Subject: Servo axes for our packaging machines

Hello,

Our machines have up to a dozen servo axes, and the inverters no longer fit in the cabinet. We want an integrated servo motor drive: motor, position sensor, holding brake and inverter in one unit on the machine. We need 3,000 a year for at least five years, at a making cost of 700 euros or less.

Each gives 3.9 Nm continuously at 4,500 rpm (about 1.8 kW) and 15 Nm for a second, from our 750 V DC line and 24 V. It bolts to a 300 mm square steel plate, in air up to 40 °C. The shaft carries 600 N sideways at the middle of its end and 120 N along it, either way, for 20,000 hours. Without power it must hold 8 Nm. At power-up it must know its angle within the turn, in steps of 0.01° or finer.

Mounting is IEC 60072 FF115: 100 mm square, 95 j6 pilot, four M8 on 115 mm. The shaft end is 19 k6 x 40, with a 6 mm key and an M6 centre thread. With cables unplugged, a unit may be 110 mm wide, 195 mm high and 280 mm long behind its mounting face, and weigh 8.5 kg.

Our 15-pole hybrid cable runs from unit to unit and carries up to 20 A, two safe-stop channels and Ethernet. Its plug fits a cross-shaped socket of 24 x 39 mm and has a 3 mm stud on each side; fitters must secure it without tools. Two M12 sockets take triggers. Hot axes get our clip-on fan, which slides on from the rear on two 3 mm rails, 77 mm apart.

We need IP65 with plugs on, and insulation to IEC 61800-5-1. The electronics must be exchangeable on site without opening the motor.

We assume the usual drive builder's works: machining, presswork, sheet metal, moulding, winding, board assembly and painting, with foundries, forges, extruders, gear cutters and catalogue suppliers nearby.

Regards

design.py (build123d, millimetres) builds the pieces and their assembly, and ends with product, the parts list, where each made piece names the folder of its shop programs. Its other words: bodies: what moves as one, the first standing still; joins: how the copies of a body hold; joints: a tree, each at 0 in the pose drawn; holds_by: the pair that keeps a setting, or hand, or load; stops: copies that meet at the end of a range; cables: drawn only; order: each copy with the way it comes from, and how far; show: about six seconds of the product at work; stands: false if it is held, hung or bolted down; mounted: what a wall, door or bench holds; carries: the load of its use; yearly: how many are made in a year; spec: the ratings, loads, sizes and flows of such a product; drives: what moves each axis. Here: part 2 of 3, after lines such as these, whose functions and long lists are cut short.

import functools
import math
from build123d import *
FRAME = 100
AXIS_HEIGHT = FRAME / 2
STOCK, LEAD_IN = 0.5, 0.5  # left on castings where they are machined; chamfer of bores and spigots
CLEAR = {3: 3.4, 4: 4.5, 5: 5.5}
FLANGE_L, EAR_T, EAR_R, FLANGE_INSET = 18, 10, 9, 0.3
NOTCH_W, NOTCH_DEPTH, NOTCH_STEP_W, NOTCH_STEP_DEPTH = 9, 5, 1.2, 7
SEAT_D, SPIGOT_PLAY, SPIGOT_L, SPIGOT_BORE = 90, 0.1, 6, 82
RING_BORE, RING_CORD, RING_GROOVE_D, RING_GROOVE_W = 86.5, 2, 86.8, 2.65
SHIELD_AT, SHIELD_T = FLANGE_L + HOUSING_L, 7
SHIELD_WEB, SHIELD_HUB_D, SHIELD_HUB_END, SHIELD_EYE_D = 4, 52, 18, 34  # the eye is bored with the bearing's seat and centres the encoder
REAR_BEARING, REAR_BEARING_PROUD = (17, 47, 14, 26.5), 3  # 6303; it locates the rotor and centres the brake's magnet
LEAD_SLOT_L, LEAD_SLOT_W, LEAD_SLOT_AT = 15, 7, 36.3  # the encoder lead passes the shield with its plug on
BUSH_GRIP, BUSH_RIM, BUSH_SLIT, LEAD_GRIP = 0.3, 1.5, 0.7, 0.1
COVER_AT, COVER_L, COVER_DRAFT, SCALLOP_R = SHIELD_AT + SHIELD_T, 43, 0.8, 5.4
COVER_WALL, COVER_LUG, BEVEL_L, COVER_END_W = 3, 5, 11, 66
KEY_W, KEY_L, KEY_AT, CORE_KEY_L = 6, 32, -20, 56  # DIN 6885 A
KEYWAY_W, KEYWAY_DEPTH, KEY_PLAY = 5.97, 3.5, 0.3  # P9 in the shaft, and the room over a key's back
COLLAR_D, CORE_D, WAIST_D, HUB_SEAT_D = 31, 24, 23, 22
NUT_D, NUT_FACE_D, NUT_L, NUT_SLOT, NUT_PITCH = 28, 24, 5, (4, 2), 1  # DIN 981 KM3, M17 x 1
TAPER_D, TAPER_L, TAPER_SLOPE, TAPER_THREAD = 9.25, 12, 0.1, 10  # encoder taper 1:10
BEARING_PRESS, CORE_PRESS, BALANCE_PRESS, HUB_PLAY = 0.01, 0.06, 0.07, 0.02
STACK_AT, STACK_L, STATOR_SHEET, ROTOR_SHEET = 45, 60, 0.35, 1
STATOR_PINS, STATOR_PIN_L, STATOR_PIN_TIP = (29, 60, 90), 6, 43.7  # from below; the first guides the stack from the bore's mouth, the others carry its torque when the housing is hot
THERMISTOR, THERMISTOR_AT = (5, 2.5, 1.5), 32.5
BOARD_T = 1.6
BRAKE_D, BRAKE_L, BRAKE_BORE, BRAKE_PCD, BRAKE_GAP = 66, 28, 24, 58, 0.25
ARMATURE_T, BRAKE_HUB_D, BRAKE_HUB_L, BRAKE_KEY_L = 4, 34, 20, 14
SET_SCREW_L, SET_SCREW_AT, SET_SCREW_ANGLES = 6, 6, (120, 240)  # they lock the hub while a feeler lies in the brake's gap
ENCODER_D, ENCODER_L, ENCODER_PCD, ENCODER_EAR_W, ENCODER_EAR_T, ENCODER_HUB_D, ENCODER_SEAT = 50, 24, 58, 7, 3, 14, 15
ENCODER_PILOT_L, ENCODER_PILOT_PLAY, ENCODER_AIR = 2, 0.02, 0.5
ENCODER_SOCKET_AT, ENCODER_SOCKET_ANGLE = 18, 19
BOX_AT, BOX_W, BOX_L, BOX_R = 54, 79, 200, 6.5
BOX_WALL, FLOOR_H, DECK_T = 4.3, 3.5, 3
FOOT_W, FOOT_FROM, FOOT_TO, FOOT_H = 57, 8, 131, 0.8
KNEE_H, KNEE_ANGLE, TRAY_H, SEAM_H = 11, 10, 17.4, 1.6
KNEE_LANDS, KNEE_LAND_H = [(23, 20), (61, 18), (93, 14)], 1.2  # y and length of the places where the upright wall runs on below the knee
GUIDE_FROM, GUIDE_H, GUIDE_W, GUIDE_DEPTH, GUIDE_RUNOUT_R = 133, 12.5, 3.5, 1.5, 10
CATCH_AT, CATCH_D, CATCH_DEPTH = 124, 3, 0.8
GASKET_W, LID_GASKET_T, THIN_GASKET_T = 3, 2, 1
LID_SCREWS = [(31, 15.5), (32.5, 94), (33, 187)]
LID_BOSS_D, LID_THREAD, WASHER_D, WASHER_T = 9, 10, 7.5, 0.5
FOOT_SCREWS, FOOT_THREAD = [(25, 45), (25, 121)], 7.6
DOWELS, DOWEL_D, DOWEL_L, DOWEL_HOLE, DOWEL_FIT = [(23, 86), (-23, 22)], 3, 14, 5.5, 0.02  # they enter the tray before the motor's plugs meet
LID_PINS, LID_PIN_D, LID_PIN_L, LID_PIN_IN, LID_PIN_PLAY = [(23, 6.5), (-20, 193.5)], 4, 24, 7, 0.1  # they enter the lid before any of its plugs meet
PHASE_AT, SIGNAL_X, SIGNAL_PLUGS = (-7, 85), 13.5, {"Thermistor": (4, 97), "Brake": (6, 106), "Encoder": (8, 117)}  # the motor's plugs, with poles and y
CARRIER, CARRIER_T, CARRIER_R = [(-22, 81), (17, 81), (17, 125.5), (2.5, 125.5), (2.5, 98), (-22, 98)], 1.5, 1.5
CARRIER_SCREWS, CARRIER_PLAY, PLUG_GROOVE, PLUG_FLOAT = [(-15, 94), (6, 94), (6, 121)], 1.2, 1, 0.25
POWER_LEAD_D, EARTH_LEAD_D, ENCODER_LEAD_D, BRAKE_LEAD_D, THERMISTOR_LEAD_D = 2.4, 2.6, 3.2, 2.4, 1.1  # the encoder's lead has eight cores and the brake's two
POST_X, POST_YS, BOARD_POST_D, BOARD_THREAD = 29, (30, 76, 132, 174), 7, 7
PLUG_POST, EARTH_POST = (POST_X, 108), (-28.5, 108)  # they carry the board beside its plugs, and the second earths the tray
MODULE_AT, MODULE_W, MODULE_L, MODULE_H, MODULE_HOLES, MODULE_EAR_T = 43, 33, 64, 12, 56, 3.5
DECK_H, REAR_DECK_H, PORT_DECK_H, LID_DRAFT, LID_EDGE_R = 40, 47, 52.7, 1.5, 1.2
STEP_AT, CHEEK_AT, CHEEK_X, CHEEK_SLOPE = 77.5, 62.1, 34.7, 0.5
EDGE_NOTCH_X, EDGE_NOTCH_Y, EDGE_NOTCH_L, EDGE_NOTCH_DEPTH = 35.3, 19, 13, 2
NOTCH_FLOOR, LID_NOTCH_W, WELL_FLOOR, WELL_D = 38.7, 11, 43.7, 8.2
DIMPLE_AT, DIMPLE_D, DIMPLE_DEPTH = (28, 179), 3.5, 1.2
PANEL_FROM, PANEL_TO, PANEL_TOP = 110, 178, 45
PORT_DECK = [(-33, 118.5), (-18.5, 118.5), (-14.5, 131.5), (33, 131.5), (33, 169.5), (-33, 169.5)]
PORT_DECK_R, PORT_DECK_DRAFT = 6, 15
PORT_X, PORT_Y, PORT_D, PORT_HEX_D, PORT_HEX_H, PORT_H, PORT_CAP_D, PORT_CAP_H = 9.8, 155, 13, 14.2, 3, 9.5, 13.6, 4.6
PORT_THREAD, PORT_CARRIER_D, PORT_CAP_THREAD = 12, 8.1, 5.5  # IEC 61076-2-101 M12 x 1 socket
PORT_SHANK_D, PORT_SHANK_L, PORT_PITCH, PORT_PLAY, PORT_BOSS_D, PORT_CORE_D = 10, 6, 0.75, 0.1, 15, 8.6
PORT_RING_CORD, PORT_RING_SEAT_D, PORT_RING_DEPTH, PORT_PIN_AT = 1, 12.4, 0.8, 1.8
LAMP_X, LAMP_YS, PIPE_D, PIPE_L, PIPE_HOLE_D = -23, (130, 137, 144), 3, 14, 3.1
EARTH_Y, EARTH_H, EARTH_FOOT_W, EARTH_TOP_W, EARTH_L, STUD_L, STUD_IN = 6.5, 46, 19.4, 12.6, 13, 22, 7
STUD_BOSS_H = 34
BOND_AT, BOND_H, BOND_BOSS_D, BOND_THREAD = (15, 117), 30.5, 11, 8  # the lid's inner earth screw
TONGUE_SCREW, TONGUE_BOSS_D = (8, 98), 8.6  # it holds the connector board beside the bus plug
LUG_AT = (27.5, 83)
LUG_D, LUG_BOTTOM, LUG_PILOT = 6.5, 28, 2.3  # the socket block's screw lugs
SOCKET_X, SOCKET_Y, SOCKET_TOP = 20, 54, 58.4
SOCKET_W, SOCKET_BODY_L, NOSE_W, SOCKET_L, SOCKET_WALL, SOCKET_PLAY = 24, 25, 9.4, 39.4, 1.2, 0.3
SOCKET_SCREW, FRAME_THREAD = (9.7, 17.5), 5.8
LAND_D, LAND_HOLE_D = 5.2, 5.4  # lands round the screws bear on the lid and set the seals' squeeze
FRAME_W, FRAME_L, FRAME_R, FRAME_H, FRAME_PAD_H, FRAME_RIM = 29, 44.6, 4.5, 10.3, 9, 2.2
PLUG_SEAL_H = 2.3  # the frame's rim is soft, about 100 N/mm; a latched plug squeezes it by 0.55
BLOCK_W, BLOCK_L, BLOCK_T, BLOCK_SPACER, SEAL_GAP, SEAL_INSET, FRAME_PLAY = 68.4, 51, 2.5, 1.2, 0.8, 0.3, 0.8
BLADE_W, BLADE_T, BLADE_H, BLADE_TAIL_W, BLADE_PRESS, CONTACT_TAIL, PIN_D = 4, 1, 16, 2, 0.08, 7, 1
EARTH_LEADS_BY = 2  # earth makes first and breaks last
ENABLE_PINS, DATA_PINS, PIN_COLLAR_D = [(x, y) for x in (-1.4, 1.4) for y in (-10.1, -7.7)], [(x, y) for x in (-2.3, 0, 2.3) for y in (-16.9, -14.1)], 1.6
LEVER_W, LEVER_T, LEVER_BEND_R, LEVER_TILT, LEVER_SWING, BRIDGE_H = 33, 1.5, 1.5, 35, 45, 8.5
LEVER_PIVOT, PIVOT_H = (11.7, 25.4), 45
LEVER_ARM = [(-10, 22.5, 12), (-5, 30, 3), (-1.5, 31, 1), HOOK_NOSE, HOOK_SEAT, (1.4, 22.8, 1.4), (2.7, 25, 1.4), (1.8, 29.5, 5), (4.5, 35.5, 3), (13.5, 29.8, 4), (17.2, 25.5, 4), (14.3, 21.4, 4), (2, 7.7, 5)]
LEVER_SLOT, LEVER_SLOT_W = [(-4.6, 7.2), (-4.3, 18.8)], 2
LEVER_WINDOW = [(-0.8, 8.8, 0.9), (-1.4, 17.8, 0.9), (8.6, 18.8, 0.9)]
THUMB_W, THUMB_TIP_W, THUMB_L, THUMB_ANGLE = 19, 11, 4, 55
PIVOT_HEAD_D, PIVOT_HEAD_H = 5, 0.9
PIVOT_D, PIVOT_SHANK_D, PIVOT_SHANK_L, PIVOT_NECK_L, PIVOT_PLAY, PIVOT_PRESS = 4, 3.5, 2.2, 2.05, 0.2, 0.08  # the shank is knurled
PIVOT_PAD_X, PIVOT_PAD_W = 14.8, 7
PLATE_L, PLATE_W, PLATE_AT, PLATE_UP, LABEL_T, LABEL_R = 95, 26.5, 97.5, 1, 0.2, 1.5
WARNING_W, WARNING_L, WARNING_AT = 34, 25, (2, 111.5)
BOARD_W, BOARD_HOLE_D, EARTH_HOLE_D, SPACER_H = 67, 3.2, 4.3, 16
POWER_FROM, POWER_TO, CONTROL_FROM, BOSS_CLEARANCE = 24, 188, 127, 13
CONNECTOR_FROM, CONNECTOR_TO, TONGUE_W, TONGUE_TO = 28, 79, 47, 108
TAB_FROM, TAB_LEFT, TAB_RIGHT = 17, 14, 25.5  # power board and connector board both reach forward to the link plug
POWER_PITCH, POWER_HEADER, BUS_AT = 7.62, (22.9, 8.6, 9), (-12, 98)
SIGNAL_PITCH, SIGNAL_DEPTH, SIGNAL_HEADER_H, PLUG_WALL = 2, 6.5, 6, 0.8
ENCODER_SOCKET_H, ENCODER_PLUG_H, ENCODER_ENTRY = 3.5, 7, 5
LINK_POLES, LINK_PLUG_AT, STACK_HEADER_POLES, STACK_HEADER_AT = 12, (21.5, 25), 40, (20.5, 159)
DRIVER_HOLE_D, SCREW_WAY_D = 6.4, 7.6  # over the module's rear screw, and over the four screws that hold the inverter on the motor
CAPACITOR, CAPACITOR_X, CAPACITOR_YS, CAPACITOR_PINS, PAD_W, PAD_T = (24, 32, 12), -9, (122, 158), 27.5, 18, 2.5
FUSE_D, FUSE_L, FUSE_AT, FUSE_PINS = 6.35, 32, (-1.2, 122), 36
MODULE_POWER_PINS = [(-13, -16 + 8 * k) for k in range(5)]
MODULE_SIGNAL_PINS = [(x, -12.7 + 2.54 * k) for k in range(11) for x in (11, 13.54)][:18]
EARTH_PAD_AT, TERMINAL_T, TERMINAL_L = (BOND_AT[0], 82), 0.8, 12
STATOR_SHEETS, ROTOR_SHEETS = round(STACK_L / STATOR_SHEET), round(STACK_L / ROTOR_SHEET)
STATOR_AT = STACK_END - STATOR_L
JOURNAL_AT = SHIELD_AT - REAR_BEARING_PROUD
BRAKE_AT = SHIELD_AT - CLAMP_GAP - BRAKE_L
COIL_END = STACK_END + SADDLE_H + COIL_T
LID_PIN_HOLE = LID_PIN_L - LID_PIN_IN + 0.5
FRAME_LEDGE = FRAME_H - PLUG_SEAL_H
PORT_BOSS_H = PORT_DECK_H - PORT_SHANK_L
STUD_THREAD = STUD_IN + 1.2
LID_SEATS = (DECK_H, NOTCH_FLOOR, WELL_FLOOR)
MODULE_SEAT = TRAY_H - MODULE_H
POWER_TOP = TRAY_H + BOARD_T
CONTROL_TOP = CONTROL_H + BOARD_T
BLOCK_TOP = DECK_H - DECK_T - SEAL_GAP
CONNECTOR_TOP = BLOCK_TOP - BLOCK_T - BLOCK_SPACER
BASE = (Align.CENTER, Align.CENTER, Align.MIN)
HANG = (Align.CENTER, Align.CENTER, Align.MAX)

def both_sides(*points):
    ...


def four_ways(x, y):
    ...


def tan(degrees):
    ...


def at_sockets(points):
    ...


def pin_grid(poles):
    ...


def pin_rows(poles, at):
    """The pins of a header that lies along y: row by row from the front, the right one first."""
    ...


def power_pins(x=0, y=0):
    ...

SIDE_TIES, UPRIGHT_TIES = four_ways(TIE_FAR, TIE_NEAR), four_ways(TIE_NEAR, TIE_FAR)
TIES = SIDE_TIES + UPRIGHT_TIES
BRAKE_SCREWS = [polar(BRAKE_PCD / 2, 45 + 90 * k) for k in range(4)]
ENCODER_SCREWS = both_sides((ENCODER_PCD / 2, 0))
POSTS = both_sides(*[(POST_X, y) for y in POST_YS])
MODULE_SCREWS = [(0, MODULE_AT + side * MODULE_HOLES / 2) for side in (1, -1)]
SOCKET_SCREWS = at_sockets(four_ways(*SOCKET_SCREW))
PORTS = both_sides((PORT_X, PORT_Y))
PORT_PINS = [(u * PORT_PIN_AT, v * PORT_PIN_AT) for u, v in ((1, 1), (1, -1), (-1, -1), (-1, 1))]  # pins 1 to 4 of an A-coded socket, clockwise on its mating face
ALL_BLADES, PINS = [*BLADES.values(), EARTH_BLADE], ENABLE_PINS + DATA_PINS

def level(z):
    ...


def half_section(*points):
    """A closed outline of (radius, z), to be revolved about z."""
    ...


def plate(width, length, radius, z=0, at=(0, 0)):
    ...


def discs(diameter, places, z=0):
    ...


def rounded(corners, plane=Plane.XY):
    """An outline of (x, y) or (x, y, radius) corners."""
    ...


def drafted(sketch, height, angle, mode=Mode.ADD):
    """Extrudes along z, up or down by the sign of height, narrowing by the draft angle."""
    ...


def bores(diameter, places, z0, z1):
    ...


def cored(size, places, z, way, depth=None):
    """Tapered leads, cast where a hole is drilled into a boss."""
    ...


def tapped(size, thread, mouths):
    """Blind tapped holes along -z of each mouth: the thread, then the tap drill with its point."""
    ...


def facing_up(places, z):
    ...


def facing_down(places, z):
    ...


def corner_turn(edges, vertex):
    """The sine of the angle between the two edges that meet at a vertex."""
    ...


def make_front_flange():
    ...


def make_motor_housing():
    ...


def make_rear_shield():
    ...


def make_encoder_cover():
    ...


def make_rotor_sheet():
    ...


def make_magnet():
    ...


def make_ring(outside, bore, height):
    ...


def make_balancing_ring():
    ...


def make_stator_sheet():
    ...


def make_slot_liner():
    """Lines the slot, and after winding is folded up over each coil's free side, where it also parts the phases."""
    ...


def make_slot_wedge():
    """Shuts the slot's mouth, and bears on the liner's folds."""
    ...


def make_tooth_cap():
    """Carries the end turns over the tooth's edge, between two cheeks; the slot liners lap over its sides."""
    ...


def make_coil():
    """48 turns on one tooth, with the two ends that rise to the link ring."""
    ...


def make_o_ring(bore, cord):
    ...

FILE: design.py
def make_lead_bush():
    """Shuts the shield's slot against brake dust and grips the encoder lead, which goes in through a slit."""
    length, width = LEAD_SLOT_L + BUSH_GRIP, LEAD_SLOT_W + BUSH_GRIP
    with BuildPart() as bush:
        with BuildSketch():
            SlotOverall(length, width)
        extrude(amount=SHIELD_WEB)
        chamfer(bush.edges().group_by(Axis.Z)[0], LEAD_IN)
        extrude(plate(length, width + BUSH_RIM, width / 2, SHIELD_WEB, (0, -BUSH_RIM / 2)), BUSH_RIM)
        with BuildSketch():
            Circle((ENCODER_LEAD_D - LEAD_GRIP) / 2)
            Rectangle(BUSH_SLIT, LEAD_SLOT_W, align=(Align.CENTER, Align.MIN))
        extrude(amount=SHIELD_WEB + BUSH_RIM, mode=Mode.SUBTRACT)
    return bush.part


def make_brake_magnet():
    """Its back is the bearing's cap: a recess centres it on the outer ring and presses on that ring alone."""
    seat, eye, floor = REAR_BEARING[1] / 2, SHIELD_EYE_D / 2, JOURNAL_AT - BRAKE_AT
    with BuildPart() as brake:
        add(make_ring(BRAKE_D, BRAKE_BORE, BRAKE_L))
        revolve(half_section((BRAKE_D / 2 - 12, 0), (BRAKE_D / 2 - 5, 0), (BRAKE_D / 2 - 5, 1), (BRAKE_D / 2 - 12, 1)), Axis.Z, mode=Mode.SUBTRACT)
        revolve(half_section((0, floor - 1), (eye, floor - 1), (eye, floor), (seat, floor), (seat, BRAKE_L - 0.3), (seat + 0.3, BRAKE_L), (0, BRAKE_L)), Axis.Z, mode=Mode.SUBTRACT)
        tapped(4, 8, facing_up(BRAKE_SCREWS, BRAKE_L))
    return brake.part


SET_SCREWS = [Rot(0, 0, angle) * Pos(0, (HUB_SEAT_D - HUB_PLAY) / 2 + SET_SCREW_L, SET_SCREW_AT) * Rot(-90, 0, 0) for angle in SET_SCREW_ANGLES]


def make_brake_armature():
    with BuildPart() as armature:
        Cylinder(BRAKE_HUB_D / 2, BRAKE_HUB_L, align=BASE)
        extrude(discs(BRAKE_D - 2, [(0, 0)], BRAKE_HUB_L), -ARMATURE_T)
        extrude(discs(BRAKE_D - 14, [(0, 0)], BRAKE_HUB_L - ARMATURE_T), -3)
        Hole(HUB_SEAT_D / 2)
        with Locations((0, HUB_SEAT_D / 2 - KEYWAY_DEPTH + KEY_W / 2 + KEY_PLAY, 0)):
            Box(KEY_W, KEY_W, BRAKE_HUB_L, align=BASE, mode=Mode.SUBTRACT)
        with Locations(*SET_SCREWS):
            Cylinder(4 / 2, 2 * SET_SCREW_L + 2, mode=Mode.SUBTRACT)
    return armature.part


ENCODER_SOCKET = Rot(0, 0, ENCODER_SOCKET_ANGLE) * Pos(0, ENCODER_D / 2 - 0.6, ENCODER_SOCKET_AT) * Rot(-90, 0, 0)


def make_encoder_case():
    socket = make_shroud(signal_width(8), SIGNAL_DEPTH, ENCODER_SOCKET_H)
    with BuildPart() as case:
        Cylinder(ENCODER_D / 2, ENCODER_L, align=BASE)
        chamfer(case.edges().sort_by(Axis.Z)[-1], 1.5)
        with BuildSketch():
            SlotCenterToCenter(ENCODER_PCD, ENCODER_EAR_W)
        extrude(amount=ENCODER_EAR_T)
        extrude(discs(SHIELD_EYE_D - ENCODER_PILOT_PLAY, [(0, 0)]), -ENCODER_PILOT_L)
        chamfer(case.edges().sort_by(Axis.Z)[0], 0.3)
        bores(NUT_D + 2, [(0, 0)], -ENCODER_PILOT_L, 0)
        bores(ENCODER_HUB_D + 2 * ENCODER_AIR, [(0, 0)], 0, ENCODER_L)
        bores(CLEAR[3], ENCODER_SCREWS, 0, ENCODER_EAR_T)
        with Locations(ENCODER_SOCKET):
            add(socket)
    return case.part


def make_encoder_hub():
    cone, hub = TAPER_L - 1, ENCODER_HUB_D / 2
    with BuildPart() as part:
        revolve(half_section((0, -cone), ((TAPER_D - TAPER_SLOPE * cone) / 2, -cone), (TAPER_D / 2, 0), (TAPER_D / 2, 1), (hub, 1), (hub, ENCODER_L - 2), (0, ENCODER_L - 2)), Axis.Z)
        bores(5.3, [(0, 0)], -cone, ENCODER_L)
        bores(9.5, [(0, 0)], ENCODER_SEAT, ENCODER_L)
    return part.part


# ---- Inverter housing ----
def box_outline(z, inset=0):
    return plate(BOX_W - 2 * inset, BOX_L - 2 * inset, BOX_R - inset, z, (0, BOX_L / 2))


def foot_outline(z, more=0):
    return plate(FOOT_W + 2 * more, FOOT_TO - FOOT_FROM + 2 * more, 2 + more, z, (0, (FOOT_FROM + FOOT_TO) / 2))


def room_outline(z, posts=(), earth_posts=()):
    """The inside of the box, with the screw bosses tied to its side walls and those of the lid's pins to its ends."""
    with BuildSketch(level(z)) as sketch:
        with Locations((0, BOX_L / 2)):
            RectangleRounded(BOX_W - 2 * BOX_WALL, BOX_L - 2 * BOX_WALL, BOX_R - BOX_WALL)
        for places, d in (([*both_sides(*LID_SCREWS), *earth_posts], LID_BOSS_D), (posts, BOARD_POST_D)):
            for x, y in places:
                with Locations((x + math.copysign(BOX_W / 8, x), y)):
                    RectangleRounded(BOX_W / 4 + d, d, d / 2 - 0.5, mode=Mode.SUBTRACT)
        for x, y in LID_PINS:
            with Locations((x, y + math.copysign(LID_PIN_D, y - BOX_L / 2))):
                RectangleRounded(2 * LID_PIN_D, 4 * LID_PIN_D, LID_PIN_D - 0.5, mode=Mode.SUBTRACT)
        edges = sketch.edges()
        fillet([v for v in sketch.vertices() if corner_turn(edges, v) > 0.1], 1.6)
    return sketch.sketch


def carrier_window():
    """Cast through the tray's floor, round the carrier of the motor's plugs."""
    with BuildPart() as window:
        with BuildSketch(level(FLOOR_H)) as outline:
            Polygon(*CARRIER, align=None)
            offset(amount=CARRIER_PLAY + (FLOOR_H + STOCK) * tan(5.5), kind=Kind.INTERSECTION)
            fillet(outline.vertices(), CARRIER_R + CARRIER_PLAY)
        drafted(outline.sketch, -FLOOR_H - STOCK, 5.5)
    return window.part


@functools.cache
def tray_room():
    with BuildPart() as room:
        drafted(room_outline(TRAY_H + STOCK, [*POSTS, PLUG_POST], [EARTH_POST]), FLOOR_H - TRAY_H - STOCK, 2.6)
        fillet(room.edges().group_by(Axis.Z)[0], 0.8)
        drafted(plate(MODULE_W + 3, MODULE_L + 3, 3, FLOOR_H, (0, MODULE_AT)), MODULE_SEAT + STOCK - FLOOR_H, 10, Mode.SUBTRACT)
    return room.part


@functools.cache
def tray_casting():
    with BuildPart() as tray:
        drafted(box_outline(KNEE_H), FOOT_H - STOCK - KNEE_H, KNEE_ANGLE)
        drafted(box_outline(KNEE_H), TRAY_H + STOCK - KNEE_H, 1.9)
        with BuildSketch(level(KNEE_H)) as lands:
            for y, length in KNEE_LANDS:
                with Locations((0, y)):
                    Rectangle(BOX_W, length)
        drafted(lands.sketch, -KNEE_LAND_H, 1.9)
        drafted(foot_outline(FOOT_H - STOCK, STOCK), -FOOT_H, 10)
        add(tray_room(), mode=Mode.SUBTRACT)
        add(carrier_window(), mode=Mode.SUBTRACT)
        cored(3, [*both_sides(*LID_SCREWS), EARTH_POST, *LID_PINS], TRAY_H + STOCK, -1)
    return tray.part


def make_inverter_tray():
    with BuildPart() as tray:
        add(tray_casting())
        split(bisect_by=level(TRAY_H), keep=Keep.BOTTOM)
        split(bisect_by=level(FOOT_H), keep=Keep.TOP)
        extrude(foot_outline(0), FOOT_H)
        add(carrier_window(), mode=Mode.SUBTRACT)
        extrude(plate(MODULE_W + 4, MODULE_L + 4, 3, MODULE_SEAT, (0, MODULE_AT)), 1, mode=Mode.SUBTRACT)
        bores(CLEAR[4], both_sides(*FOOT_SCREWS), 0, FLOOR_H)
        bores(DOWEL_D + DOWEL_FIT, DOWELS, 0, FLOOR_H)
        bores(3, MODULE_SCREWS, 0, MODULE_SEAT)
        bores(LID_PIN_D - DOWEL_FIT, LID_PINS, TRAY_H - LID_PIN_IN, TRAY_H)
        tapped(4, LID_THREAD, facing_up([*both_sides(*LID_SCREWS), EARTH_POST], TRAY_H))
        tapped(3, BOARD_THREAD, facing_up([*POSTS, PLUG_POST], TRAY_H))
        # Guide grooves and catches for the fan module
        with BuildSketch(level(GUIDE_H)):
            with Locations(*both_sides((BOX_W / 2 - GUIDE_DEPTH + GUIDE_RUNOUT_R, GUIDE_FROM + BOX_L / 2))):
                SlotCenterToCenter(BOX_L, 2 * GUIDE_RUNOUT_R, rotation=90)
        extrude(amount=GUIDE_W, mode=Mode.SUBTRACT)
        bores(CATCH_D, both_sides((BOX_W / 2 - CATCH_DEPTH + CATCH_D / 2, CATCH_AT)), GUIDE_H, TRAY_H)
    return tray.part


def socket_corners(more=0, at=(0, 0)):
    """The hybrid socket's cross-shaped outline."""
    a, b, c, d, r = SOCKET_W / 2 + more, SOCKET_BODY_L / 2 + more, NOSE_W / 2 + more, SOCKET_L / 2 + more, 0.6 + more
    quarter = [(a, b, r), (c, b, 0.8), (c, d, r)]
    half = quarter + [(-x, y, k) for x, y, k in reversed(quarter)]
    return [(at[0] + s * x, at[1] + s * y, k) for s in (1, -1) for x, y, k in half]


def socket_outline(z, more=0, at=(0, 0)):
    return rounded(socket_corners(more, at), level(z))


def port_deck(z, inset=0):
    with BuildSketch(level(z)) as sketch:
        add(rounded([(x, y, PORT_DECK_R) for x, y in PORT_DECK]))
        if inset:
            offset(amount=-inset)
    return sketch.sketch


@functools.cache
def lid_room():
    rim, low, high = TRAY_H - STOCK, DECK_H - DECK_T, REAR_DECK_H - DECK_T
    notch_x, notch_y = LID_SCREWS[1]
    shelf_x, shelf_y = notch_x - LID_NOTCH_W / 2 - DECK_T, notch_y + LID_NOTCH_W / 2 + DECK_T
    with BuildPart() as room:
        drafted(room_outline(rim), high - rim, 1.9)
        step = [(BOX_W, -1), (BOX_W, shelf_y), (shelf_x, shelf_y, 3), (shelf_x, STEP_AT + DECK_T, 1.5)]
        drafted(rounded(step + [(-x, *rest) for x, *rest in reversed(step)], level(high)), low - high, 3.7, Mode.SUBTRACT)
        drafted(port_deck(high, DECK_T - 1), PORT_DECK_H - REAR_DECK_H, PORT_DECK_DRAFT)
        with BuildSketch(level(low)) as boss:
            with Locations((0, EARTH_Y / 2)):
                SlotCenterToCenter(EARTH_Y, LID_BOSS_D + 0.6, rotation=90)
        drafted(boss.sketch, STUD_BOSS_H - low, 4.3, Mode.SUBTRACT)
        drafted(discs(BOND_BOSS_D, [BOND_AT], high), BOND_H - STOCK - high, 3, Mode.SUBTRACT)
        drafted(discs(TONGUE_BOSS_D, [TONGUE_SCREW], high), CONNECTOR_TOP - STOCK - high, 3.5, Mode.SUBTRACT)
        drafted(discs(PORT_BOSS_D, PORTS, PORT_DECK_H - DECK_T), DECK_T - PORT_SHANK_L, 6, Mode.SUBTRACT)
    return room.part


def socket_windows():
    """Cast through the decks, for the hybrid sockets and the M12 ports."""
    with BuildPart() as windows:
        for place in at_sockets([(0, 0)]):
            drafted(socket_outline(DECK_H - DECK_T, SOCKET_PLAY + 0.3, place), DECK_T, 5.5)
        drafted(discs(PORT_CORE_D, PORTS, PORT_BOSS_H), PORT_SHANK_L, 4)
    return windows.part


@functools.cache
def lid_casting():
    rim = TRAY_H - STOCK
    with BuildPart() as earth:
        with BuildSketch(Plane.XZ):
            Polygon(*both_sides((EARTH_TOP_W / 2 - 0.3, EARTH_H + STOCK)), *both_sides((EARTH_FOOT_W / 2, DECK_H))[::-1], align=None)
        extrude(amount=-2 * EARTH_L)
        drafted(plate(2 * EARTH_FOOT_W, 2 * EARTH_L + 1, 1, DECK_H), EARTH_H + STOCK - DECK_H, 5, Mode.INTERSECT)
    with BuildPart() as step:
        corner = [(BOX_W, -5), (BOX_W, CHEEK_AT), (CHEEK_X + CHEEK_SLOPE, CHEEK_AT, 0.3), (CHEEK_X + CHEEK_SLOPE, STEP_AT + CHEEK_SLOPE, 3)]
        drafted(rounded(corner + [(-x, *rest) for x, *rest in reversed(corner)], level(REAR_DECK_H)), DECK_H - REAR_DECK_H, math.degrees(math.atan(CHEEK_SLOPE / (REAR_DECK_H - DECK_H))))
        add(earth.part, mode=Mode.SUBTRACT)
    with BuildPart() as lid:
        drafted(box_outline(rim), REAR_DECK_H - rim, LID_DRAFT)
        fillet(lid.edges().group_by(Axis.Z)[-1], LID_EDGE_R)
        drafted(plate(BOX_W + 0.1, PANEL_TO - PANEL_FROM, 0.6, rim, (0, (PANEL_FROM + PANEL_TO) / 2)), PANEL_TOP - rim, 0.9)
        add(step.part, mode=Mode.SUBTRACT)
        drafted(port_deck(REAR_DECK_H), PORT_DECK_H - REAR_DECK_H, PORT_DECK_DRAFT)
        fillet(lid.edges().group_by(Axis.Z)[-1], 0.8)
        with BuildSketch(level(REAR_DECK_H)) as notches:
            with Locations(*both_sides((LID_SCREWS[1][0] + BOX_W / 8, LID_SCREWS[1][1]))):
                SlotCenterToCenter(BOX_W / 4, LID_NOTCH_W)
        drafted(notches.sketch, NOTCH_FLOOR - REAR_DECK_H, 6, Mode.SUBTRACT)
        for place in both_sides((EDGE_NOTCH_X + BOX_R, EDGE_NOTCH_Y)):
            drafted(plate(2 * BOX_R, EDGE_NOTCH_L, 2.5, DECK_H, place), -EDGE_NOTCH_DEPTH, 10, Mode.SUBTRACT)
        drafted(discs(WELL_D + 0.6, both_sides(LID_SCREWS[2]), REAR_DECK_H), WELL_FLOOR - REAR_DECK_H, 5.2, Mode.SUBTRACT)
        drafted(discs(DIMPLE_D, both_sides(DIMPLE_AT), REAR_DECK_H), -DIMPLE_DEPTH, 10, Mode.SUBTRACT)
        add(lid_room(), mode=Mode.SUBTRACT)
        add(socket_windows(), mode=Mode.SUBTRACT)
        cored(4, both_sides(*LID_SCREWS), rim, 1)
        for place, floor in zip(LID_SCREWS, LID_SEATS):
            cored(4, both_sides(place), floor, -1, (floor - rim) / 3)
        cored(3, both_sides(LUG_AT), REAR_DECK_H, -1)
        cored(3, [(0, EARTH_Y)], EARTH_H + STOCK, -1)
        cored(3, [BOND_AT], BOND_H - STOCK, 1)
        cored(3, LID_PINS, rim, 1)
    return lid.part


def gasket_band(z):
    with BuildSketch(level(z)) as sketch:
        with Locations((0, BOX_L / 2)):
            Rectangle(2 * BOX_W, 2 * BOX_L)
        add(box_outline(0, GASKET_W + 0.1), mode=Mode.SUBTRACT)
    return sketch.sketch


def make_inverter_lid():
    with BuildPart() as lid:
        add(lid_casting())
        split(bisect_by=level(TRAY_H), keep=Keep.TOP)
        extrude(gasket_band(TRAY_H), SEAM_H, mode=Mode.SUBTRACT)
        bores(CLEAR[4], both_sides(*LID_SCREWS), TRAY_H, REAR_DECK_H)
        bores(CLEAR[3], SOCKET_SCREWS + both_sides(LUG_AT), DECK_H - DECK_T, REAR_DECK_H)
        bores(LID_PIN_D + LID_PIN_PLAY, LID_PINS, TRAY_H, TRAY_H + LID_PIN_HOLE)
        bores(PORT_SHANK_D, PORTS, PORT_BOSS_H, PORT_DECK_H)
        bores(PORT_RING_SEAT_D, PORTS, PORT_DECK_H - PORT_RING_DEPTH, PORT_DECK_H)
        bores(PIPE_HOLE_D, [(LAMP_X, y) for y in LAMP_YS], REAR_DECK_H, PORT_DECK_H)
        # The seats of the earth stud and the earth screw are milled, and kept free of paint
        extrude(plate(EARTH_FOOT_W, 3 * EARTH_L, 1, EARTH_H), STOCK, mode=Mode.SUBTRACT)
        bores(BOND_BOSS_D, [BOND_AT], BOND_H - STOCK, BOND_H)
        bores(TONGUE_BOSS_D, [TONGUE_SCREW], CONNECTOR_TOP - STOCK, CONNECTOR_TOP)
        tapped(4, STUD_THREAD, facing_up([(0, EARTH_Y)], EARTH_H))
        tapped(4, BOND_THREAD, facing_down([BOND_AT], BOND_H))
        tapped(3, BOARD_THREAD, facing_down([TONGUE_SCREW], CONNECTOR_TOP))
    return lid.part


def make_lid_gasket():
    with BuildPart() as gasket:
        extrude(box_outline(0, 0.1), LID_GASKET_T)
        extrude(box_outline(0, GASKET_W + 0.1), LID_GASKET_T, mode=Mode.SUBTRACT)
    return gasket.part


def make_passage_gasket():
    with BuildPart() as gasket:
        extrude(foot_outline(0, GASKET_W), THIN_GASKET_T)
        extrude(foot_outline(0), THIN_GASKET_T, mode=Mode.SUBTRACT)
    return gasket.part


def carrier_outline():
    """An L with a notch for each plug; each notch fits its own plug only."""
    front_left, front_right, *rest = [(x, y, CARRIER_R) for x, y in CARRIER]
    bite, front, right = PLUG_GROOVE - PLUG_FLOAT, front_left[1], front_right[0]
    (x, y), half, root = PHASE_AT, POWER_HEADER[0] / 2 - bite, PHASE_AT[1] + POWER_HEADER[1] / 2 - bite
    front_notch, side_notches = [(x - half, front), (x - half, root), (x + half, root), (x + half, front)], []
    for poles, y in SIGNAL_PLUGS.values():
        half, root = signal_width(poles) / 2 - bite, SIGNAL_X - SIGNAL_DEPTH / 2 + bite
        side_notches += [(right, y - half), (root, y - half), (root, y + half), (right, y + half)]
    return [front_left, *[(*p, LEAD_IN) for p in front_notch], front_right, *[(*p, LEAD_IN) for p in side_notches], *rest]


def make_plug_carrier():
    """Holds the motor's plugs upright and afloat, so that they meet their headers as the inverter is set down."""
    with BuildPart() as carrier:
        extrude(rounded(carrier_outline()), CARRIER_T)
        bores(CLEAR[3], CARRIER_SCREWS, 0, CARRIER_T)
    return carrier.part


# ---- Hybrid sockets ----
def frame_outline(inset, z=0):
    return plate(FRAME_W - 2 * inset, FRAME_L - 2 * inset, FRAME_R - inset, z)


@functools.cache
def frame_casting():
    with BuildPart() as frame:
        drafted(plate(FRAME_W, FRAME_L, FRAME_R, SEAL_GAP), FRAME_LEDGE - SEAL_GAP, 1.5)
        drafted(plate(2 * PIVOT_PAD_X, PIVOT_PAD_W, 0.25, SEAL_GAP), FRAME_LEDGE - SEAL_GAP, 1.5)
        drafted(frame_outline(FRAME_RIM, FRAME_LEDGE), FRAME_PAD_H - FRAME_LEDGE, 10)
        drafted(socket_outline(FRAME_H, FRAME_PLAY), -FRAME_H, 3, Mode.SUBTRACT)
        drafted(discs(LAND_D, four_ways(*SOCKET_SCREW), SEAL_GAP), -SEAL_GAP, 6)
    return frame.part


def make_socket_frame():
    with BuildPart() as frame:
        add(frame_casting())
        tapped(3, FRAME_THREAD, facing_down(four_ways(*SOCKET_SCREW), 0))
        with Locations((0, 0, PIVOT_H - DECK_H)):
            Cylinder(PIVOT_SHANK_D / 2, 2 * FRAME_W, rotation=(0, 90, 0), mode=Mode.SUBTRACT)
    return frame.part


def make_plug_seal():
    """The frame's rim. It gives as the hooks' noses pass a plug's studs, and then presses the studs into the hooks' seats."""
    outside = (FRAME_LEDGE - SEAL_GAP) * tan(1.5)
    with BuildPart() as seal:
        drafted(frame_outline(outside), PLUG_SEAL_H, 10)
        drafted(frame_outline(FRAME_RIM - PLUG_SEAL_H * tan(10), PLUG_SEAL_H), -PLUG_SEAL_H, 10, Mode.SUBTRACT)
    return seal.part


def socket_chambers():
    """Middle and size of each contact chamber: data, enables and earth along the middle; at each side 24 V, an empty one and the bus."""
    wall, inner, body = SOCKET_WALL, NOSE_W / 2 - SOCKET_WALL, SOCKET_BODY_L / 2
    side, end, row = SOCKET_W / 2 - wall, SOCKET_L / 2 - wall, -6.5
    middle = (row + wall + body - wall) / 2
    spans = [(-inner, inner, -end, -body), (-inner, inner, wall - body, row), (-inner, inner, row + wall, end)]
    for x0, x1 in ((-side, -inner - wall), (inner + wall, side)):
        spans += [(x0, x1, wall - body, row), (x0, x1, row + wall, middle - wall / 2), (x0, x1, middle + wall / 2, body - wall)]
    return [(((x0 + x1) / 2, (y0 + y1) / 2), x1 - x0, y1 - y0) for x0, x1, y0, y1 in spans]


def contact_holes():
    with BuildSketch(level(-BLOCK_T)) as sketch:
        with Locations(*[(x, y - SOCKET_Y) for x, y in at_sockets(ALL_BLADES)]):
            Rectangle(BLADE_TAIL_W, BLADE_T)
        with Locations(*[(x, y - SOCKET_Y) for x, y in at_sockets(PINS)]):
            Circle(PIN_D / 2 + 0.05)
    return sketch.sketch


BLOCK_SCREWS = [(x, y - SOCKET_Y) for x, y in SOCKET_SCREWS]
BLOCK_LUGS = both_sides((LUG_AT[0], LUG_AT[1] - SOCKET_Y))


def socket_block_body():
    height = SOCKET_TOP - BLOCK_TOP
    with BuildPart() as tower:
        drafted(socket_outline(0, 0.1), height, 0.5)
        for middle, width, length in socket_chambers():
            drafted(plate(width, length, 0.5, height, middle), -height, 0.5, Mode.SUBTRACT)
    with BuildPart() as block:
        with BuildSketch() as base:
            RectangleRounded(BLOCK_W, BLOCK_L, 3)
            with Locations(*[(x, y - LUG_D / 2) for x, y in BLOCK_LUGS]):
                SlotCenterToCenter(LUG_D, LUG_D + 0.4, rotation=90)
        drafted(base.sketch, -BLOCK_T, 1)
        with Locations(*both_sides((SOCKET_X, 0))):
            add(tower.part)
        drafted(discs(LUG_D - 1, BLOCK_SCREWS, -BLOCK_T), -BLOCK_SPACER, 2)
        drafted(discs(LUG_D, BLOCK_LUGS, -BLOCK_T), LUG_BOTTOM - BLOCK_TOP + BLOCK_T, 1)
        extrude(discs(LUG_D, BLOCK_LUGS), SEAL_GAP)
        extrude(discs(LAND_D, BLOCK_SCREWS), SEAL_GAP)
    return block.part

def make_socket_block():
    with BuildPart() as block:
        add(socket_block_body())
        extrude(contact_holes(), BLOCK_T, mode=Mode.SUBTRACT)
        bores(CLEAR[3], BLOCK_SCREWS, -BLOCK_T - BLOCK_SPACER, SEAL_GAP)
        bores(LUG_PILOT, BLOCK_LUGS, LUG_BOTTOM - BLOCK_TOP, SEAL_GAP)
    return block.part


SEAL_OUTLINE = (FRAME_W - 2 * SEAL_INSET, FRAME_L - 2 * SEAL_INSET, FRAME_R - SEAL_INSET)


def make_socket_seal():
    """One lies under the lid and one on it, where it keeps water from the screw holes."""
    with BuildPart() as seal:
        extrude(plate(*SEAL_OUTLINE), THIN_GASKET_T)
        extrude(socket_outline(0, 0.1), THIN_GASKET_T, mode=Mode.SUBTRACT)
        bores(LAND_HOLE_D, four_ways(*SOCKET_SCREW), 0, THIN_GASKET_T)
    return seal.part


def make_contact_potting():
    """Fills the gap between socket block and board, round the contacts' tails."""
    with BuildPart() as potting:
        extrude(socket_outline(0), BLOCK_SPACER)
        bores(PIN_D + 0.02, PINS, 0, BLOCK_SPACER)
        with Locations(*ALL_BLADES):
            Box(BLADE_TAIL_W + BLADE_PRESS, BLADE_T, BLOCK_SPACER, align=BASE, mode=Mode.SUBTRACT)
    return potting.part


def blade_outline(height):
    half, tail = BLADE_W / 2, (BLADE_TAIL_W + BLADE_PRESS) / 2
    side = [(tail - 0.4, -CONTACT_TAIL), (tail, 1 - CONTACT_TAIL), (tail, 0), (half, 0), (half, height - 1.5), (half - 1, height)]
    return side + [(-x, y) for x, y in reversed(side)]


def make_power_blade(height=BLADE_H):
    with BuildPart() as blade:
        extrude(rounded(blade_outline(height), Plane.XZ), BLADE_T / 2, both=True)
    return blade.part


def make_earth_blade():
    return make_power_blade(BLADE_H + EARTH_LEADS_BY)


def make_signal_pin():
    r, collar = PIN_D / 2, PIN_COLLAR_D / 2
    with BuildPart() as pin:
        revolve(half_section((0, -CONTACT_TAIL), (r, -CONTACT_TAIL), (r, 0), (collar, 0), (collar, 1), (r, 1), (r, BLADE_H - 2.5), (r / 2, BLADE_H - 2), (0, BLADE_H - 2)), Axis.Z)
    return pin.part


def thumb_outline():
    return [(THUMB_W / 2, 0), (THUMB_TIP_W / 2 + 1, THUMB_L, 2), (-THUMB_TIP_W / 2 - 1, THUMB_L, 2), (-THUMB_W / 2, 0)]


def make_locking_lever():
    outer = LEVER_BEND_R + LEVER_T
    with BuildPart() as lever:
        with BuildSketch(Plane.XZ):
            with Locations((0, LEVER_W / 2)):
                RectangleRounded(LEVER_W, LEVER_W, outer)
                RectangleRounded(LEVER_W - 2 * LEVER_T, LEVER_W - 2 * LEVER_T, LEVER_BEND_R, mode=Mode.SUBTRACT)
            Rectangle(LEVER_W, 2 * outer, mode=Mode.INTERSECT)
        extrude(amount=BRIDGE_H)
        with BuildSketch(Plane.YZ.offset(LEVER_W / 2 - LEVER_T), Plane.YZ.offset(-LEVER_W / 2)):
            add(rounded([(0, outer), (-BRIDGE_H, outer), *LEVER_ARM][::-1]))
            add(rounded(LEVER_WINDOW[::-1]), mode=Mode.SUBTRACT)
            start, end = LEVER_SLOT
            SlotCenterPoint(((start[0] + end[0]) / 2, (start[1] + end[1]) / 2), end, LEVER_SLOT_W, mode=Mode.SUBTRACT)
            with Locations(LEVER_PIVOT):
                Circle((PIVOT_D + PIVOT_PLAY) / 2, mode=Mode.SUBTRACT)
        extrude(amount=LEVER_T, dir=(1, 0, 0))
        # The thumb tab, bent outward from the bridge's upper edge
        bend = Axis((0, -BRIDGE_H, -LEVER_BEND_R), (1, 0, 0))
        with BuildSketch(Plane.XZ.offset(BRIDGE_H)):
            Rectangle(THUMB_W, LEVER_T, align=(Align.CENTER, Align.MIN))
        revolve(axis=bend, revolution_arc=THUMB_ANGLE)
        tab = rounded([(x, -BRIDGE_H - y, *r) for x, y, *r in thumb_outline()][::-1]).rotate(bend, THUMB_ANGLE)
        extrude(tab, LEVER_T, dir=Vector(0, 0, 1).rotate(Axis.X, THUMB_ANGLE))
    return lever.part


def pivot_profile():
    shank, neck, head, top = (PIVOT_SHANK_D + PIVOT_PRESS) / 2, PIVOT_D / 2, PIVOT_HEAD_D / 2, PIVOT_NECK_L + PIVOT_HEAD_H
    return [(shank - 0.2, -PIVOT_SHANK_L), (shank, 0.3 - PIVOT_SHANK_L), (shank, 0), (neck, 0), (neck, PIVOT_NECK_L), (head, PIVOT_NECK_L), (head, top - 0.5), (head - 0.8, top)]


def make_pivot_pin():
    with BuildPart() as pin:
        revolve(half_section((0, -PIVOT_SHANK_L), *pivot_profile(), (0, PIVOT_NECK_L + PIVOT_HEAD_H)), Axis.Z)
    return pin.part


# ---- Boards, drawn bare ----
def board_side():
    """The right edge of the power board, from the front, round the bosses of the lid's screws."""
    half, (mid_x, mid_y), (rear_x, rear_y), gap = BOARD_W / 2, LID_SCREWS[1], LID_SCREWS[2], BOSS_CLEARANCE / 2
    return [(half, POWER_FROM, 1), (half, mid_y - gap, 1), (mid_x - gap, mid_y - gap, 1), (mid_x - gap, mid_y + gap, 1), (half, mid_y + gap, 1),
            (half, rear_y - gap, 1), (rear_x - gap, rear_y - gap, 1), (rear_x - gap, POWER_TO, 1)]


def symmetric(side):
    return side + [(-x, y, r) for x, y, r in reversed(side)]


def link_tab(front):
    return [(TAB_LEFT, front, 1), (TAB_LEFT, TAB_FROM, 1), (TAB_RIGHT, TAB_FROM, 1), (TAB_RIGHT, front, 1)]


def power_board_outline():
    return symmetric(board_side()) + link_tab(POWER_FROM)


def control_board_outline():
    return symmetric([(BOARD_W / 2, CONTROL_FROM, 1), *board_side()[5:]])


def connector_board_outline():
    half, tongue = BOARD_W / 2, TONGUE_W / 2
    return symmetric([(half, CONNECTOR_FROM, 1), (half, CONNECTOR_TO, 1), (tongue, CONNECTOR_TO, 1), (tongue, TONGUE_TO, 1)]) + link_tab(CONNECTOR_FROM)


CAPACITORS = [(CAPACITOR_X, y) for y in CAPACITOR_YS]
FUSE_HOLES = [(FUSE_AT[0], FUSE_AT[1] + s * FUSE_PINS / 2) for s in (-1, 1)]
CAPACITOR_HOLES = [(x, y + s * CAPACITOR_PINS / 2) for x, y in CAPACITORS for s in (-1, 1)]
LINK_HOLES, STACK_HOLES = pin_rows(LINK_POLES, LINK_PLUG_AT), pin_rows(STACK_HEADER_POLES, STACK_HEADER_AT)
MOTOR_HOLES = {name: pin_rows(poles, (SIGNAL_X, y)) for name, (poles, y) in SIGNAL_PLUGS.items()}
PORT_HOLES = [[(x + u, y + v) for u, v in PORT_PINS] for x, y in PORTS]
SIGNAL_HOLE_D, PIN_HOLE_D, POWER_HOLE_D, LEAD_PAD_HOLE_D, BLADE_HOLE_D = 0.8, PIN_D + 0.2, 1.4, 2.3, 2.5


def at_module(points):
    return [(x, MODULE_AT + y) for x, y in points]


def make_power_board():
    with BuildPart() as board:
        extrude(rounded(power_board_outline()), BOARD_T)
        bores(DRIVER_HOLE_D, MODULE_SCREWS[:1], 0, BOARD_T)
        bores(SCREW_WAY_D, both_sides(*FOOT_SCREWS), 0, BOARD_T)
        bores(BOARD_HOLE_D, [*POSTS, PLUG_POST], 0, BOARD_T)
        bores(EARTH_HOLE_D, [EARTH_POST], 0, BOARD_T)
        bores(POWER_HOLE_D, at_module(MODULE_POWER_PINS) + CAPACITOR_HOLES + FUSE_HOLES + power_pins(*BUS_AT) + power_pins(*PHASE_AT), 0, BOARD_T)
        bores(SIGNAL_HOLE_D, sum(MOTOR_HOLES.values(), at_module(MODULE_SIGNAL_PINS) + LINK_HOLES + STACK_HOLES), 0, BOARD_T)
    return board.part


def make_control_board():
    with BuildPart() as board:
        extrude(rounded(control_board_outline()), BOARD_T)
        bores(BOARD_HOLE_D, POSTS[4:], 0, BOARD_T)
        bores(SIGNAL_HOLE_D, STACK_HOLES, 0, BOARD_T)
        bores(PIN_HOLE_D, sum(PORT_HOLES, []), 0, BOARD_T)
    return board.part


def make_connector_board():
    with BuildPart() as board:
        extrude(rounded(connector_board_outline()), BOARD_T)
        bores(BOARD_HOLE_D, [*SOCKET_SCREWS, TONGUE_SCREW], 0, BOARD_T)
        bores(BLADE_HOLE_D, at_sockets(ALL_BLADES), 0, BOARD_T)
        bores(PIN_HOLE_D, at_sockets(PINS), 0, BOARD_T)
        bores(SIGNAL_HOLE_D, LINK_HOLES, 0, BOARD_T)
        bores(POWER_HOLE_D, power_pins(*BUS_AT), 0, BOARD_T)
        bores(LEAD_PAD_HOLE_D, [EARTH_PAD_AT], 0, BOARD_T)
    return board.part


def sheet_piece(width, length, thickness):
    with BuildPart() as piece:
        extrude(plate(width, length, LABEL_R), thickness)
    return piece.part


PAD_SIZE, PAD_AT = (PAD_W, CAPACITOR_YS[1] - CAPACITOR_YS[0] + CAPACITOR[1] - 2), (CAPACITOR_X, sum(CAPACITOR_YS) / 2)


def make_thermal_pad():
    return sheet_piece(*PAD_SIZE, PAD_T)


def make_rating_plate():
    return sheet_piece(PLATE_W, PLATE_L, LABEL_T)


def make_warning_label():
    return sheet_piece(WARNING_W, WARNING_L, LABEL_T)


# ---- Bought parts of the inverter ----
def solder_pins(hole, places, z, way):
    extrude(discs(hole - 0.2, places, z), way * (BOARD_T + 1))


def make_power_module():
    with BuildPart() as module:
        extrude(plate(MODULE_W, MODULE_L, 3), MODULE_EAR_T)
        extrude(plate(MODULE_W, MODULE_HOLES - 9, 1.5), MODULE_H)
        bores(CLEAR[3], [(0, y - MODULE_AT) for _, y in MODULE_SCREWS], 0, MODULE_EAR_T)
        solder_pins(POWER_HOLE_D, MODULE_POWER_PINS, MODULE_H, 1)
        solder_pins(SIGNAL_HOLE_D, MODULE_SIGNAL_PINS, MODULE_H, 1)
    return module.part


def make_link_capacitor():
    width, length, height = CAPACITOR
    with BuildPart() as capacitor:
        extrude(plate(width, length, 1), -height)
        solder_pins(POWER_HOLE_D, [(0, s * CAPACITOR_PINS / 2) for s in (-1, 1)], 0, 1)
    return capacitor.part


def make_link_fuse():
    lead, middle = POWER_HOLE_D - 0.2, FUSE_D / 2
    with BuildPart() as fuse:
        with Locations((0, 0, middle)):
            Cylinder(FUSE_D / 2, FUSE_L, rotation=(90, 0, 0))
            Cylinder(lead / 2, FUSE_PINS, rotation=(90, 0, 0))
        extrude(discs(lead + 0.1, [(0, s * FUSE_PINS / 2) for s in (-1, 1)], middle + lead), -middle - lead - BOARD_T - 1)
    return fuse.part


def plug_tongue(width, depth, z):
    """What a plug puts into its header; one corner is cut as the key."""
    a, b = width / 2 - PLUG_WALL, depth / 2 - PLUG_WALL
    return rounded([(-a, -b), (a, -b), (a, b - 1), (a - 1, b), (-a, b)], level(z))


def make_shroud(width, depth, height):
    with BuildPart() as shroud:
        Box(width, depth, height, align=BASE)
        extrude(plug_tongue(width, depth, 1), height, mode=Mode.SUBTRACT)
    return shroud.part


def make_header(width, depth, height, hole, pins):
    with BuildPart() as header:
        add(make_shroud(width, depth, height))
        solder_pins(hole, pins, 0, -1)
    return header.part


def make_plug(width, depth, seat, height):
    """A plug is built on the foot of its header, whose height is seat."""
    with BuildPart() as plug:
        extrude(plug_tongue(width, depth, 1), seat - 1)
        chamfer(plug.edges().group_by(Axis.Z)[0], PLUG_WALL)
        extrude(plate(width, depth, 0.5, seat), height - seat)
    return plug.part


def make_board_plug(width, depth, seat, height, hole, pins):
    with BuildPart() as plug:
        add(make_plug(width, depth, seat, height))
        solder_pins(hole, pins, height, 1)
    return plug.part


def make_motor_plug(width, depth, seat):
    """From its header under the power board down into the housing, with a groove for the carrier."""
    with BuildPart() as plug:
        add(make_plug(width, depth, seat, TRAY_H - CARRIER_T))
        extrude(plate(width - 2 * PLUG_GROOVE, depth - 2 * PLUG_GROOVE, 0.5, TRAY_H - CARRIER_T), CARRIER_T + 0.1)
        extrude(plate(width, depth, 0.5, TRAY_H + 0.1), CARRIER_T - 0.1)
    return plug.part


def signal_width(poles):
    return poles / 2 * SIGNAL_PITCH + 2


def signal_header(poles):
    return signal_width(poles), SIGNAL_DEPTH, SIGNAL_HEADER_H


def make_signal_header(poles):
    return make_header(*signal_header(poles), SIGNAL_HOLE_D, pin_grid(poles))


def make_stacking_plug(poles, height):
    return make_board_plug(*signal_header(poles), height, SIGNAL_HOLE_D, pin_grid(poles))


def hexagon(flats, z=0):
    with BuildSketch(level(z)) as sketch:
        RegularPolygon(flats / 2, 6, major_radius=False)
    return sketch.sketch


def make_spacer():
    with BuildPart() as spacer:
        extrude(hexagon(5.5), SPACER_H)
        Cylinder(1.5, 6, align=HANG)
        bores(3, [(0, 0)], SPACER_H - 8, SPACER_H)
    return spacer.part


def make_m12_port():
    """The shell of a two-piece socket. It is screwed into the shut lid, over its insert, on which it seals."""
    with BuildPart() as port:
        extrude(hexagon(PORT_D), PORT_HEX_H)
        Cylinder(PORT_HEX_D / 2, PORT_HEX_H, align=BASE, mode=Mode.INTERSECT)
        Cylinder(PORT_D / 2 - 0.05, PORT_H, align=BASE)
        Cylinder(PORT_SHANK_D / 2, PORT_SHANK_L, align=HANG)
        bores(PORT_THREAD, [(0, 0)], PORT_HEX_H, PORT_H)
        Hole((PORT_CARRIER_D + PORT_PLAY) / 2)
    return port.part


def make_m12_insert():
    height = PORT_DECK_H + PORT_HEX_H + PORT_CAP_THREAD - CONTROL_TOP
    with BuildPart() as insert:
        Cylinder(PORT_CARRIER_D / 2, height, align=BASE)
        chamfer(insert.edges().sort_by(Axis.Z)[-1], LEAD_IN)
        bores(PIN_HOLE_D, PORT_PINS, height - PORT_CAP_THREAD, height)
        solder_pins(PIN_HOLE_D, PORT_PINS, 0, -1)
    return insert.part


def make_port_cap():
    r, skirt, bore = PORT_CAP_D / 2, PORT_THREAD / 2, PORT_CARRIER_D / 2 + 0.4
    with BuildPart() as cap:
        with BuildSketch(Plane.XZ):
            with BuildLine():
                Polyline((r, 1.2), (r, 0), (skirt, 0), (skirt, -PORT_CAP_THREAD), (bore, -PORT_CAP_THREAD), (bore, 0), (0, 0), (0, PORT_CAP_H))
                RadiusArc((0, PORT_CAP_H), (r, 1.2), 8.6)
            make_face()
        revolve(axis=Axis.Z)
        with Locations((0, 0, PORT_CAP_H)):
            Box(1, 6, 1.2, align=HANG, mode=Mode.SUBTRACT)
    return cap.part


def make_light_pipe():
    with BuildPart() as pipe:
        Cylinder(PIPE_D / 2, PIPE_L, align=HANG)
        Cone(PIPE_D / 2 + 0.4, PIPE_D / 2, 0.5, align=BASE)
    return pipe.part


def make_earth_stud():
    with BuildPart() as stud:
        Cylinder(2, STUD_L - 4, align=BASE)
        extrude(hexagon(3.2), STUD_L)
    return stud.part


def make_ring_lug():
    with BuildPart() as lug:
        add(make_ring(8, 4.3, TERMINAL_T))
        with Locations((3, 0, 0)):
            Box(TERMINAL_L - 3, 3.6, TERMINAL_T, align=(Align.MIN, Align.CENTER, Align.MIN))
        with Locations((TERMINAL_L - 2.5, 0, TERMINAL_T + 0.9)):
            Cylinder(1.7, 5, rotation=(0, 90, 0))
    return lug.part


def make_lock_washer():
    with BuildPart() as washer:
        add(make_ring(8, 4.3, WASHER_T))
        with PolarLocations(4, 10):
            Box(1.6, 0.6, WASHER_T, align=BASE, mode=Mode.SUBTRACT)
    return washer.part


def make_nut(size, flats, height, collar=0):
    with BuildPart() as nut:
        extrude(hexagon(flats), height)
        r = flats / 2
        revolve(half_section((0, 0), (r, 0), (r + height / 2, height * 0.3), (r + height / 2, height * 0.7), (r, height), (0, height)), Axis.Z, mode=Mode.INTERSECT)
        if collar:
            with Locations((0, 0, height)):
                Cone(r - 0.2, r - 0.7, collar, align=BASE)
        Hole(size / 2)
    return nut.part


def make_screw(size, length, head, key):
    """head: the (radius, z) outline of the head; key: its hexagon socket, or 0 for a cross recess."""
    r, tip, top = size / 2, 0.12 * size, head[-1][1]
    with BuildPart() as screw:
        revolve(half_section((0, -length), (r - tip, -length), (r, tip - length), (r, 0), *head, (0, top)), Axis.Z)
        if key:
            extrude(hexagon(key, top), -0.55 * top, mode=Mode.SUBTRACT)
        else:
            with Locations((0, 0, top)), PolarLocations(0, 2, angular_range=180):
                Box(size, 0.7, 0.55 * top, align=HANG, mode=Mode.SUBTRACT)
    return screw.part


def make_cap_screw(size, length):
    r, key = {3: (2.75, 2.5), 4: (3.5, 3), 5: (4.25, 4)}[size]  # ISO 4762
    return make_screw(size, length, [(r, 0), (r, 0.9 * size), (r - 0.09 * size, size)], key)


def make_button_screw(length):
    return make_screw(4, length, [(3.8, 0), (3.8, 0.33), (3.45, 0.88), (2.7, 1.6), (1.55, 2.2)], 2.5)  # ISO 7380 M4


def make_pan_screw(size, length):
    return make_screw(size, length, [(0.94 * size, 0), (0.94 * size, 1.1), (0.8 * size, 1.85), (0.54 * size, 2.4)], 0)  # ISO 7045 M3


def make_set_screw(size, length):
    with BuildPart() as screw:
        Cylinder(size / 2, length, align=HANG)  # ISO 4026
        chamfer(screw.edges().sort_by(Axis.Z)[0], 0.12 * size)
        extrude(hexagon(size / 2), -0.39 * length, mode=Mode.SUBTRACT)
    return screw.part


def make_dowel(length, diameter=DOWEL_D):
    with BuildPart() as dowel:
        Cylinder(diameter / 2, length, align=BASE)
        chamfer(dowel.edges().filter_by(GeomType.CIRCLE), diameter / 10)
    return dowel.part


# ---- Places ----
MOTOR = Plane((0, 0, AXIS_HEIGHT), x_dir=(-1, 0, 0), z_dir=(0, 1, 0)).location
BOX = Pos(0, BOX_AT, FRAME)
FLIP = Rot(0, 180, 0)
RING_PLACES = [FLANGE_L + SPIGOT_L / 2, SHIELD_AT - SPIGOT_L / 2, COVER_AT + SPIGOT_L / 2]
PIVOT_FACE = PIVOT_PAD_X - (PIVOT_H - DECK_H - SEAL_GAP - PIVOT_D / 2) * tan(1.5)
ENCODER_AT = SHIELD_AT + SHIELD_HUB_END


def motor(z, x=0, y=0, turn=0):
    return MOTOR * Pos(x, y, z) * Rot(0, 0, turn)


def box(place, z):
    return BOX * Pos(*place, z)


def along_box(place, z):
    """For a header that lies along the box, and for its plug."""
    return box(place, z) * Rot(0, 0, 90)


SENSOR = motor(COIL_END, 0, THERMISTOR_AT)
BOND = box(BOND_AT, BOND_H) * Rot(180, 0, 0) * Rot(0, 0, 90)
EARTH_SEATS = [BOND, box(EARTH_POST, POWER_TOP), box((0, EARTH_Y), EARTH_H)]
PHASE_WAY = box(PHASE_AT, TRAY_H) * FLIP
SIGNAL_WAYS = {name: along_box((SIGNAL_X, y), TRAY_H) * FLIP for name, (_, y) in SIGNAL_PLUGS.items()}

if __name__ == "__main__":
    stator_sheet, rotor_sheet, magnet, liner, wedge, tooth_cap, coil = make_stator_sheet(), make_rotor_sheet(), make_magnet(), make_slot_liner(), make_slot_wedge(), make_tooth_cap(), make_coil()
    balancing_ring, housing_ring, port_ring = make_balancing_ring(), make_o_ring(RING_BORE, RING_CORD), make_o_ring(PORT_SHANK_D, PORT_RING_CORD)
    lock_washer, lid_washer, lug_washer, potting = make_lock_washer(), make_ring(WASHER_D, 4, WASHER_T), make_ring(7, 3.2, 0.5), make_contact_potting()
    frame, plug_seal, lever, pivot, seal = make_socket_frame(), make_plug_seal(), make_locking_lever(), make_pivot_pin(), make_socket_seal()
    blade, earth_blade, pin = make_power_blade(), make_earth_blade(), make_signal_pin()
    flange_screw, shield_screw, short_screw, long_screw, foot_screw, small_screw = [make_cap_screw(*s) for s in ((4, 25), (4, 16), (4, 20), (4, 60), (4, 10), (3, 8))]
    lid_screw, rear_lid_screw, earth_screw, set_screw = make_button_screw(30), make_button_screw(35), make_button_screw(8), make_set_screw(4, SET_SCREW_L)
    board_screw, socket_screw, lug_screw = make_pan_screw(3, 6), make_pan_screw(3, 14), make_pan_screw(2.9, 19)
    stator_pin, dowel, lid_pin = make_dowel(STATOR_PIN_L), make_dowel(DOWEL_L), make_dowel(LID_PIN_L, LID_PIN_D)
    spacer, capacitor, pipe, port, port_insert, port_cap = make_spacer(), make_link_capacitor(), make_light_pipe(), make_m12_port(), make_m12_insert(), make_port_cap()
    power_header = make_header(*POWER_HEADER, POWER_HOLE_D, power_pins())
    header = {name: make_signal_header(poles) for name, (poles, _) in SIGNAL_PLUGS.items()}
    plug = {name: make_motor_plug(*signal_header(poles)) for name, (poles, _) in SIGNAL_PLUGS.items()}
    sockets = at_sockets([(0, 0)])
    assembly = Compound(children=[
        motor(FLANGE_L) * make_motor_housing(),  # Motor housing-1
        motor(0) * make_front_flange(),  # Front flange-1
        motor(SHIELD_AT) * make_rear_shield(),  # Rear shield-1
        motor(COVER_AT) * make_encoder_cover(),  # Encoder cover-1
        *[motor(z) * housing_ring for z in RING_PLACES],  # Housing ring
        *[motor(NOTCH_DEPTH, *p) * FLIP * flange_screw for p in TIES],  # Flange screw
        *[motor(COVER_AT, *p) * shield_screw for p in SIDE_TIES],  # Shield screw
        *[motor(COVER_AT + COVER_L, *p) * long_screw for p in UPRIGHT_TIES[:2]],  # Upper cover screw
        *[motor(COVER_AT + COVER_LUG, *p) * short_screw for p in UPRIGHT_TIES[2:]],  # Lower cover screw
        *[motor(STATOR_AT + k * STATOR_SHEET, turn=180) * stator_sheet for k in range(STATOR_SHEETS)],  # Stator sheet
        *[Pos(0, z, AXIS_HEIGHT - STATOR_PIN_TIP - STATOR_PIN_L) * stator_pin for z in STATOR_PINS],  # Stator pin
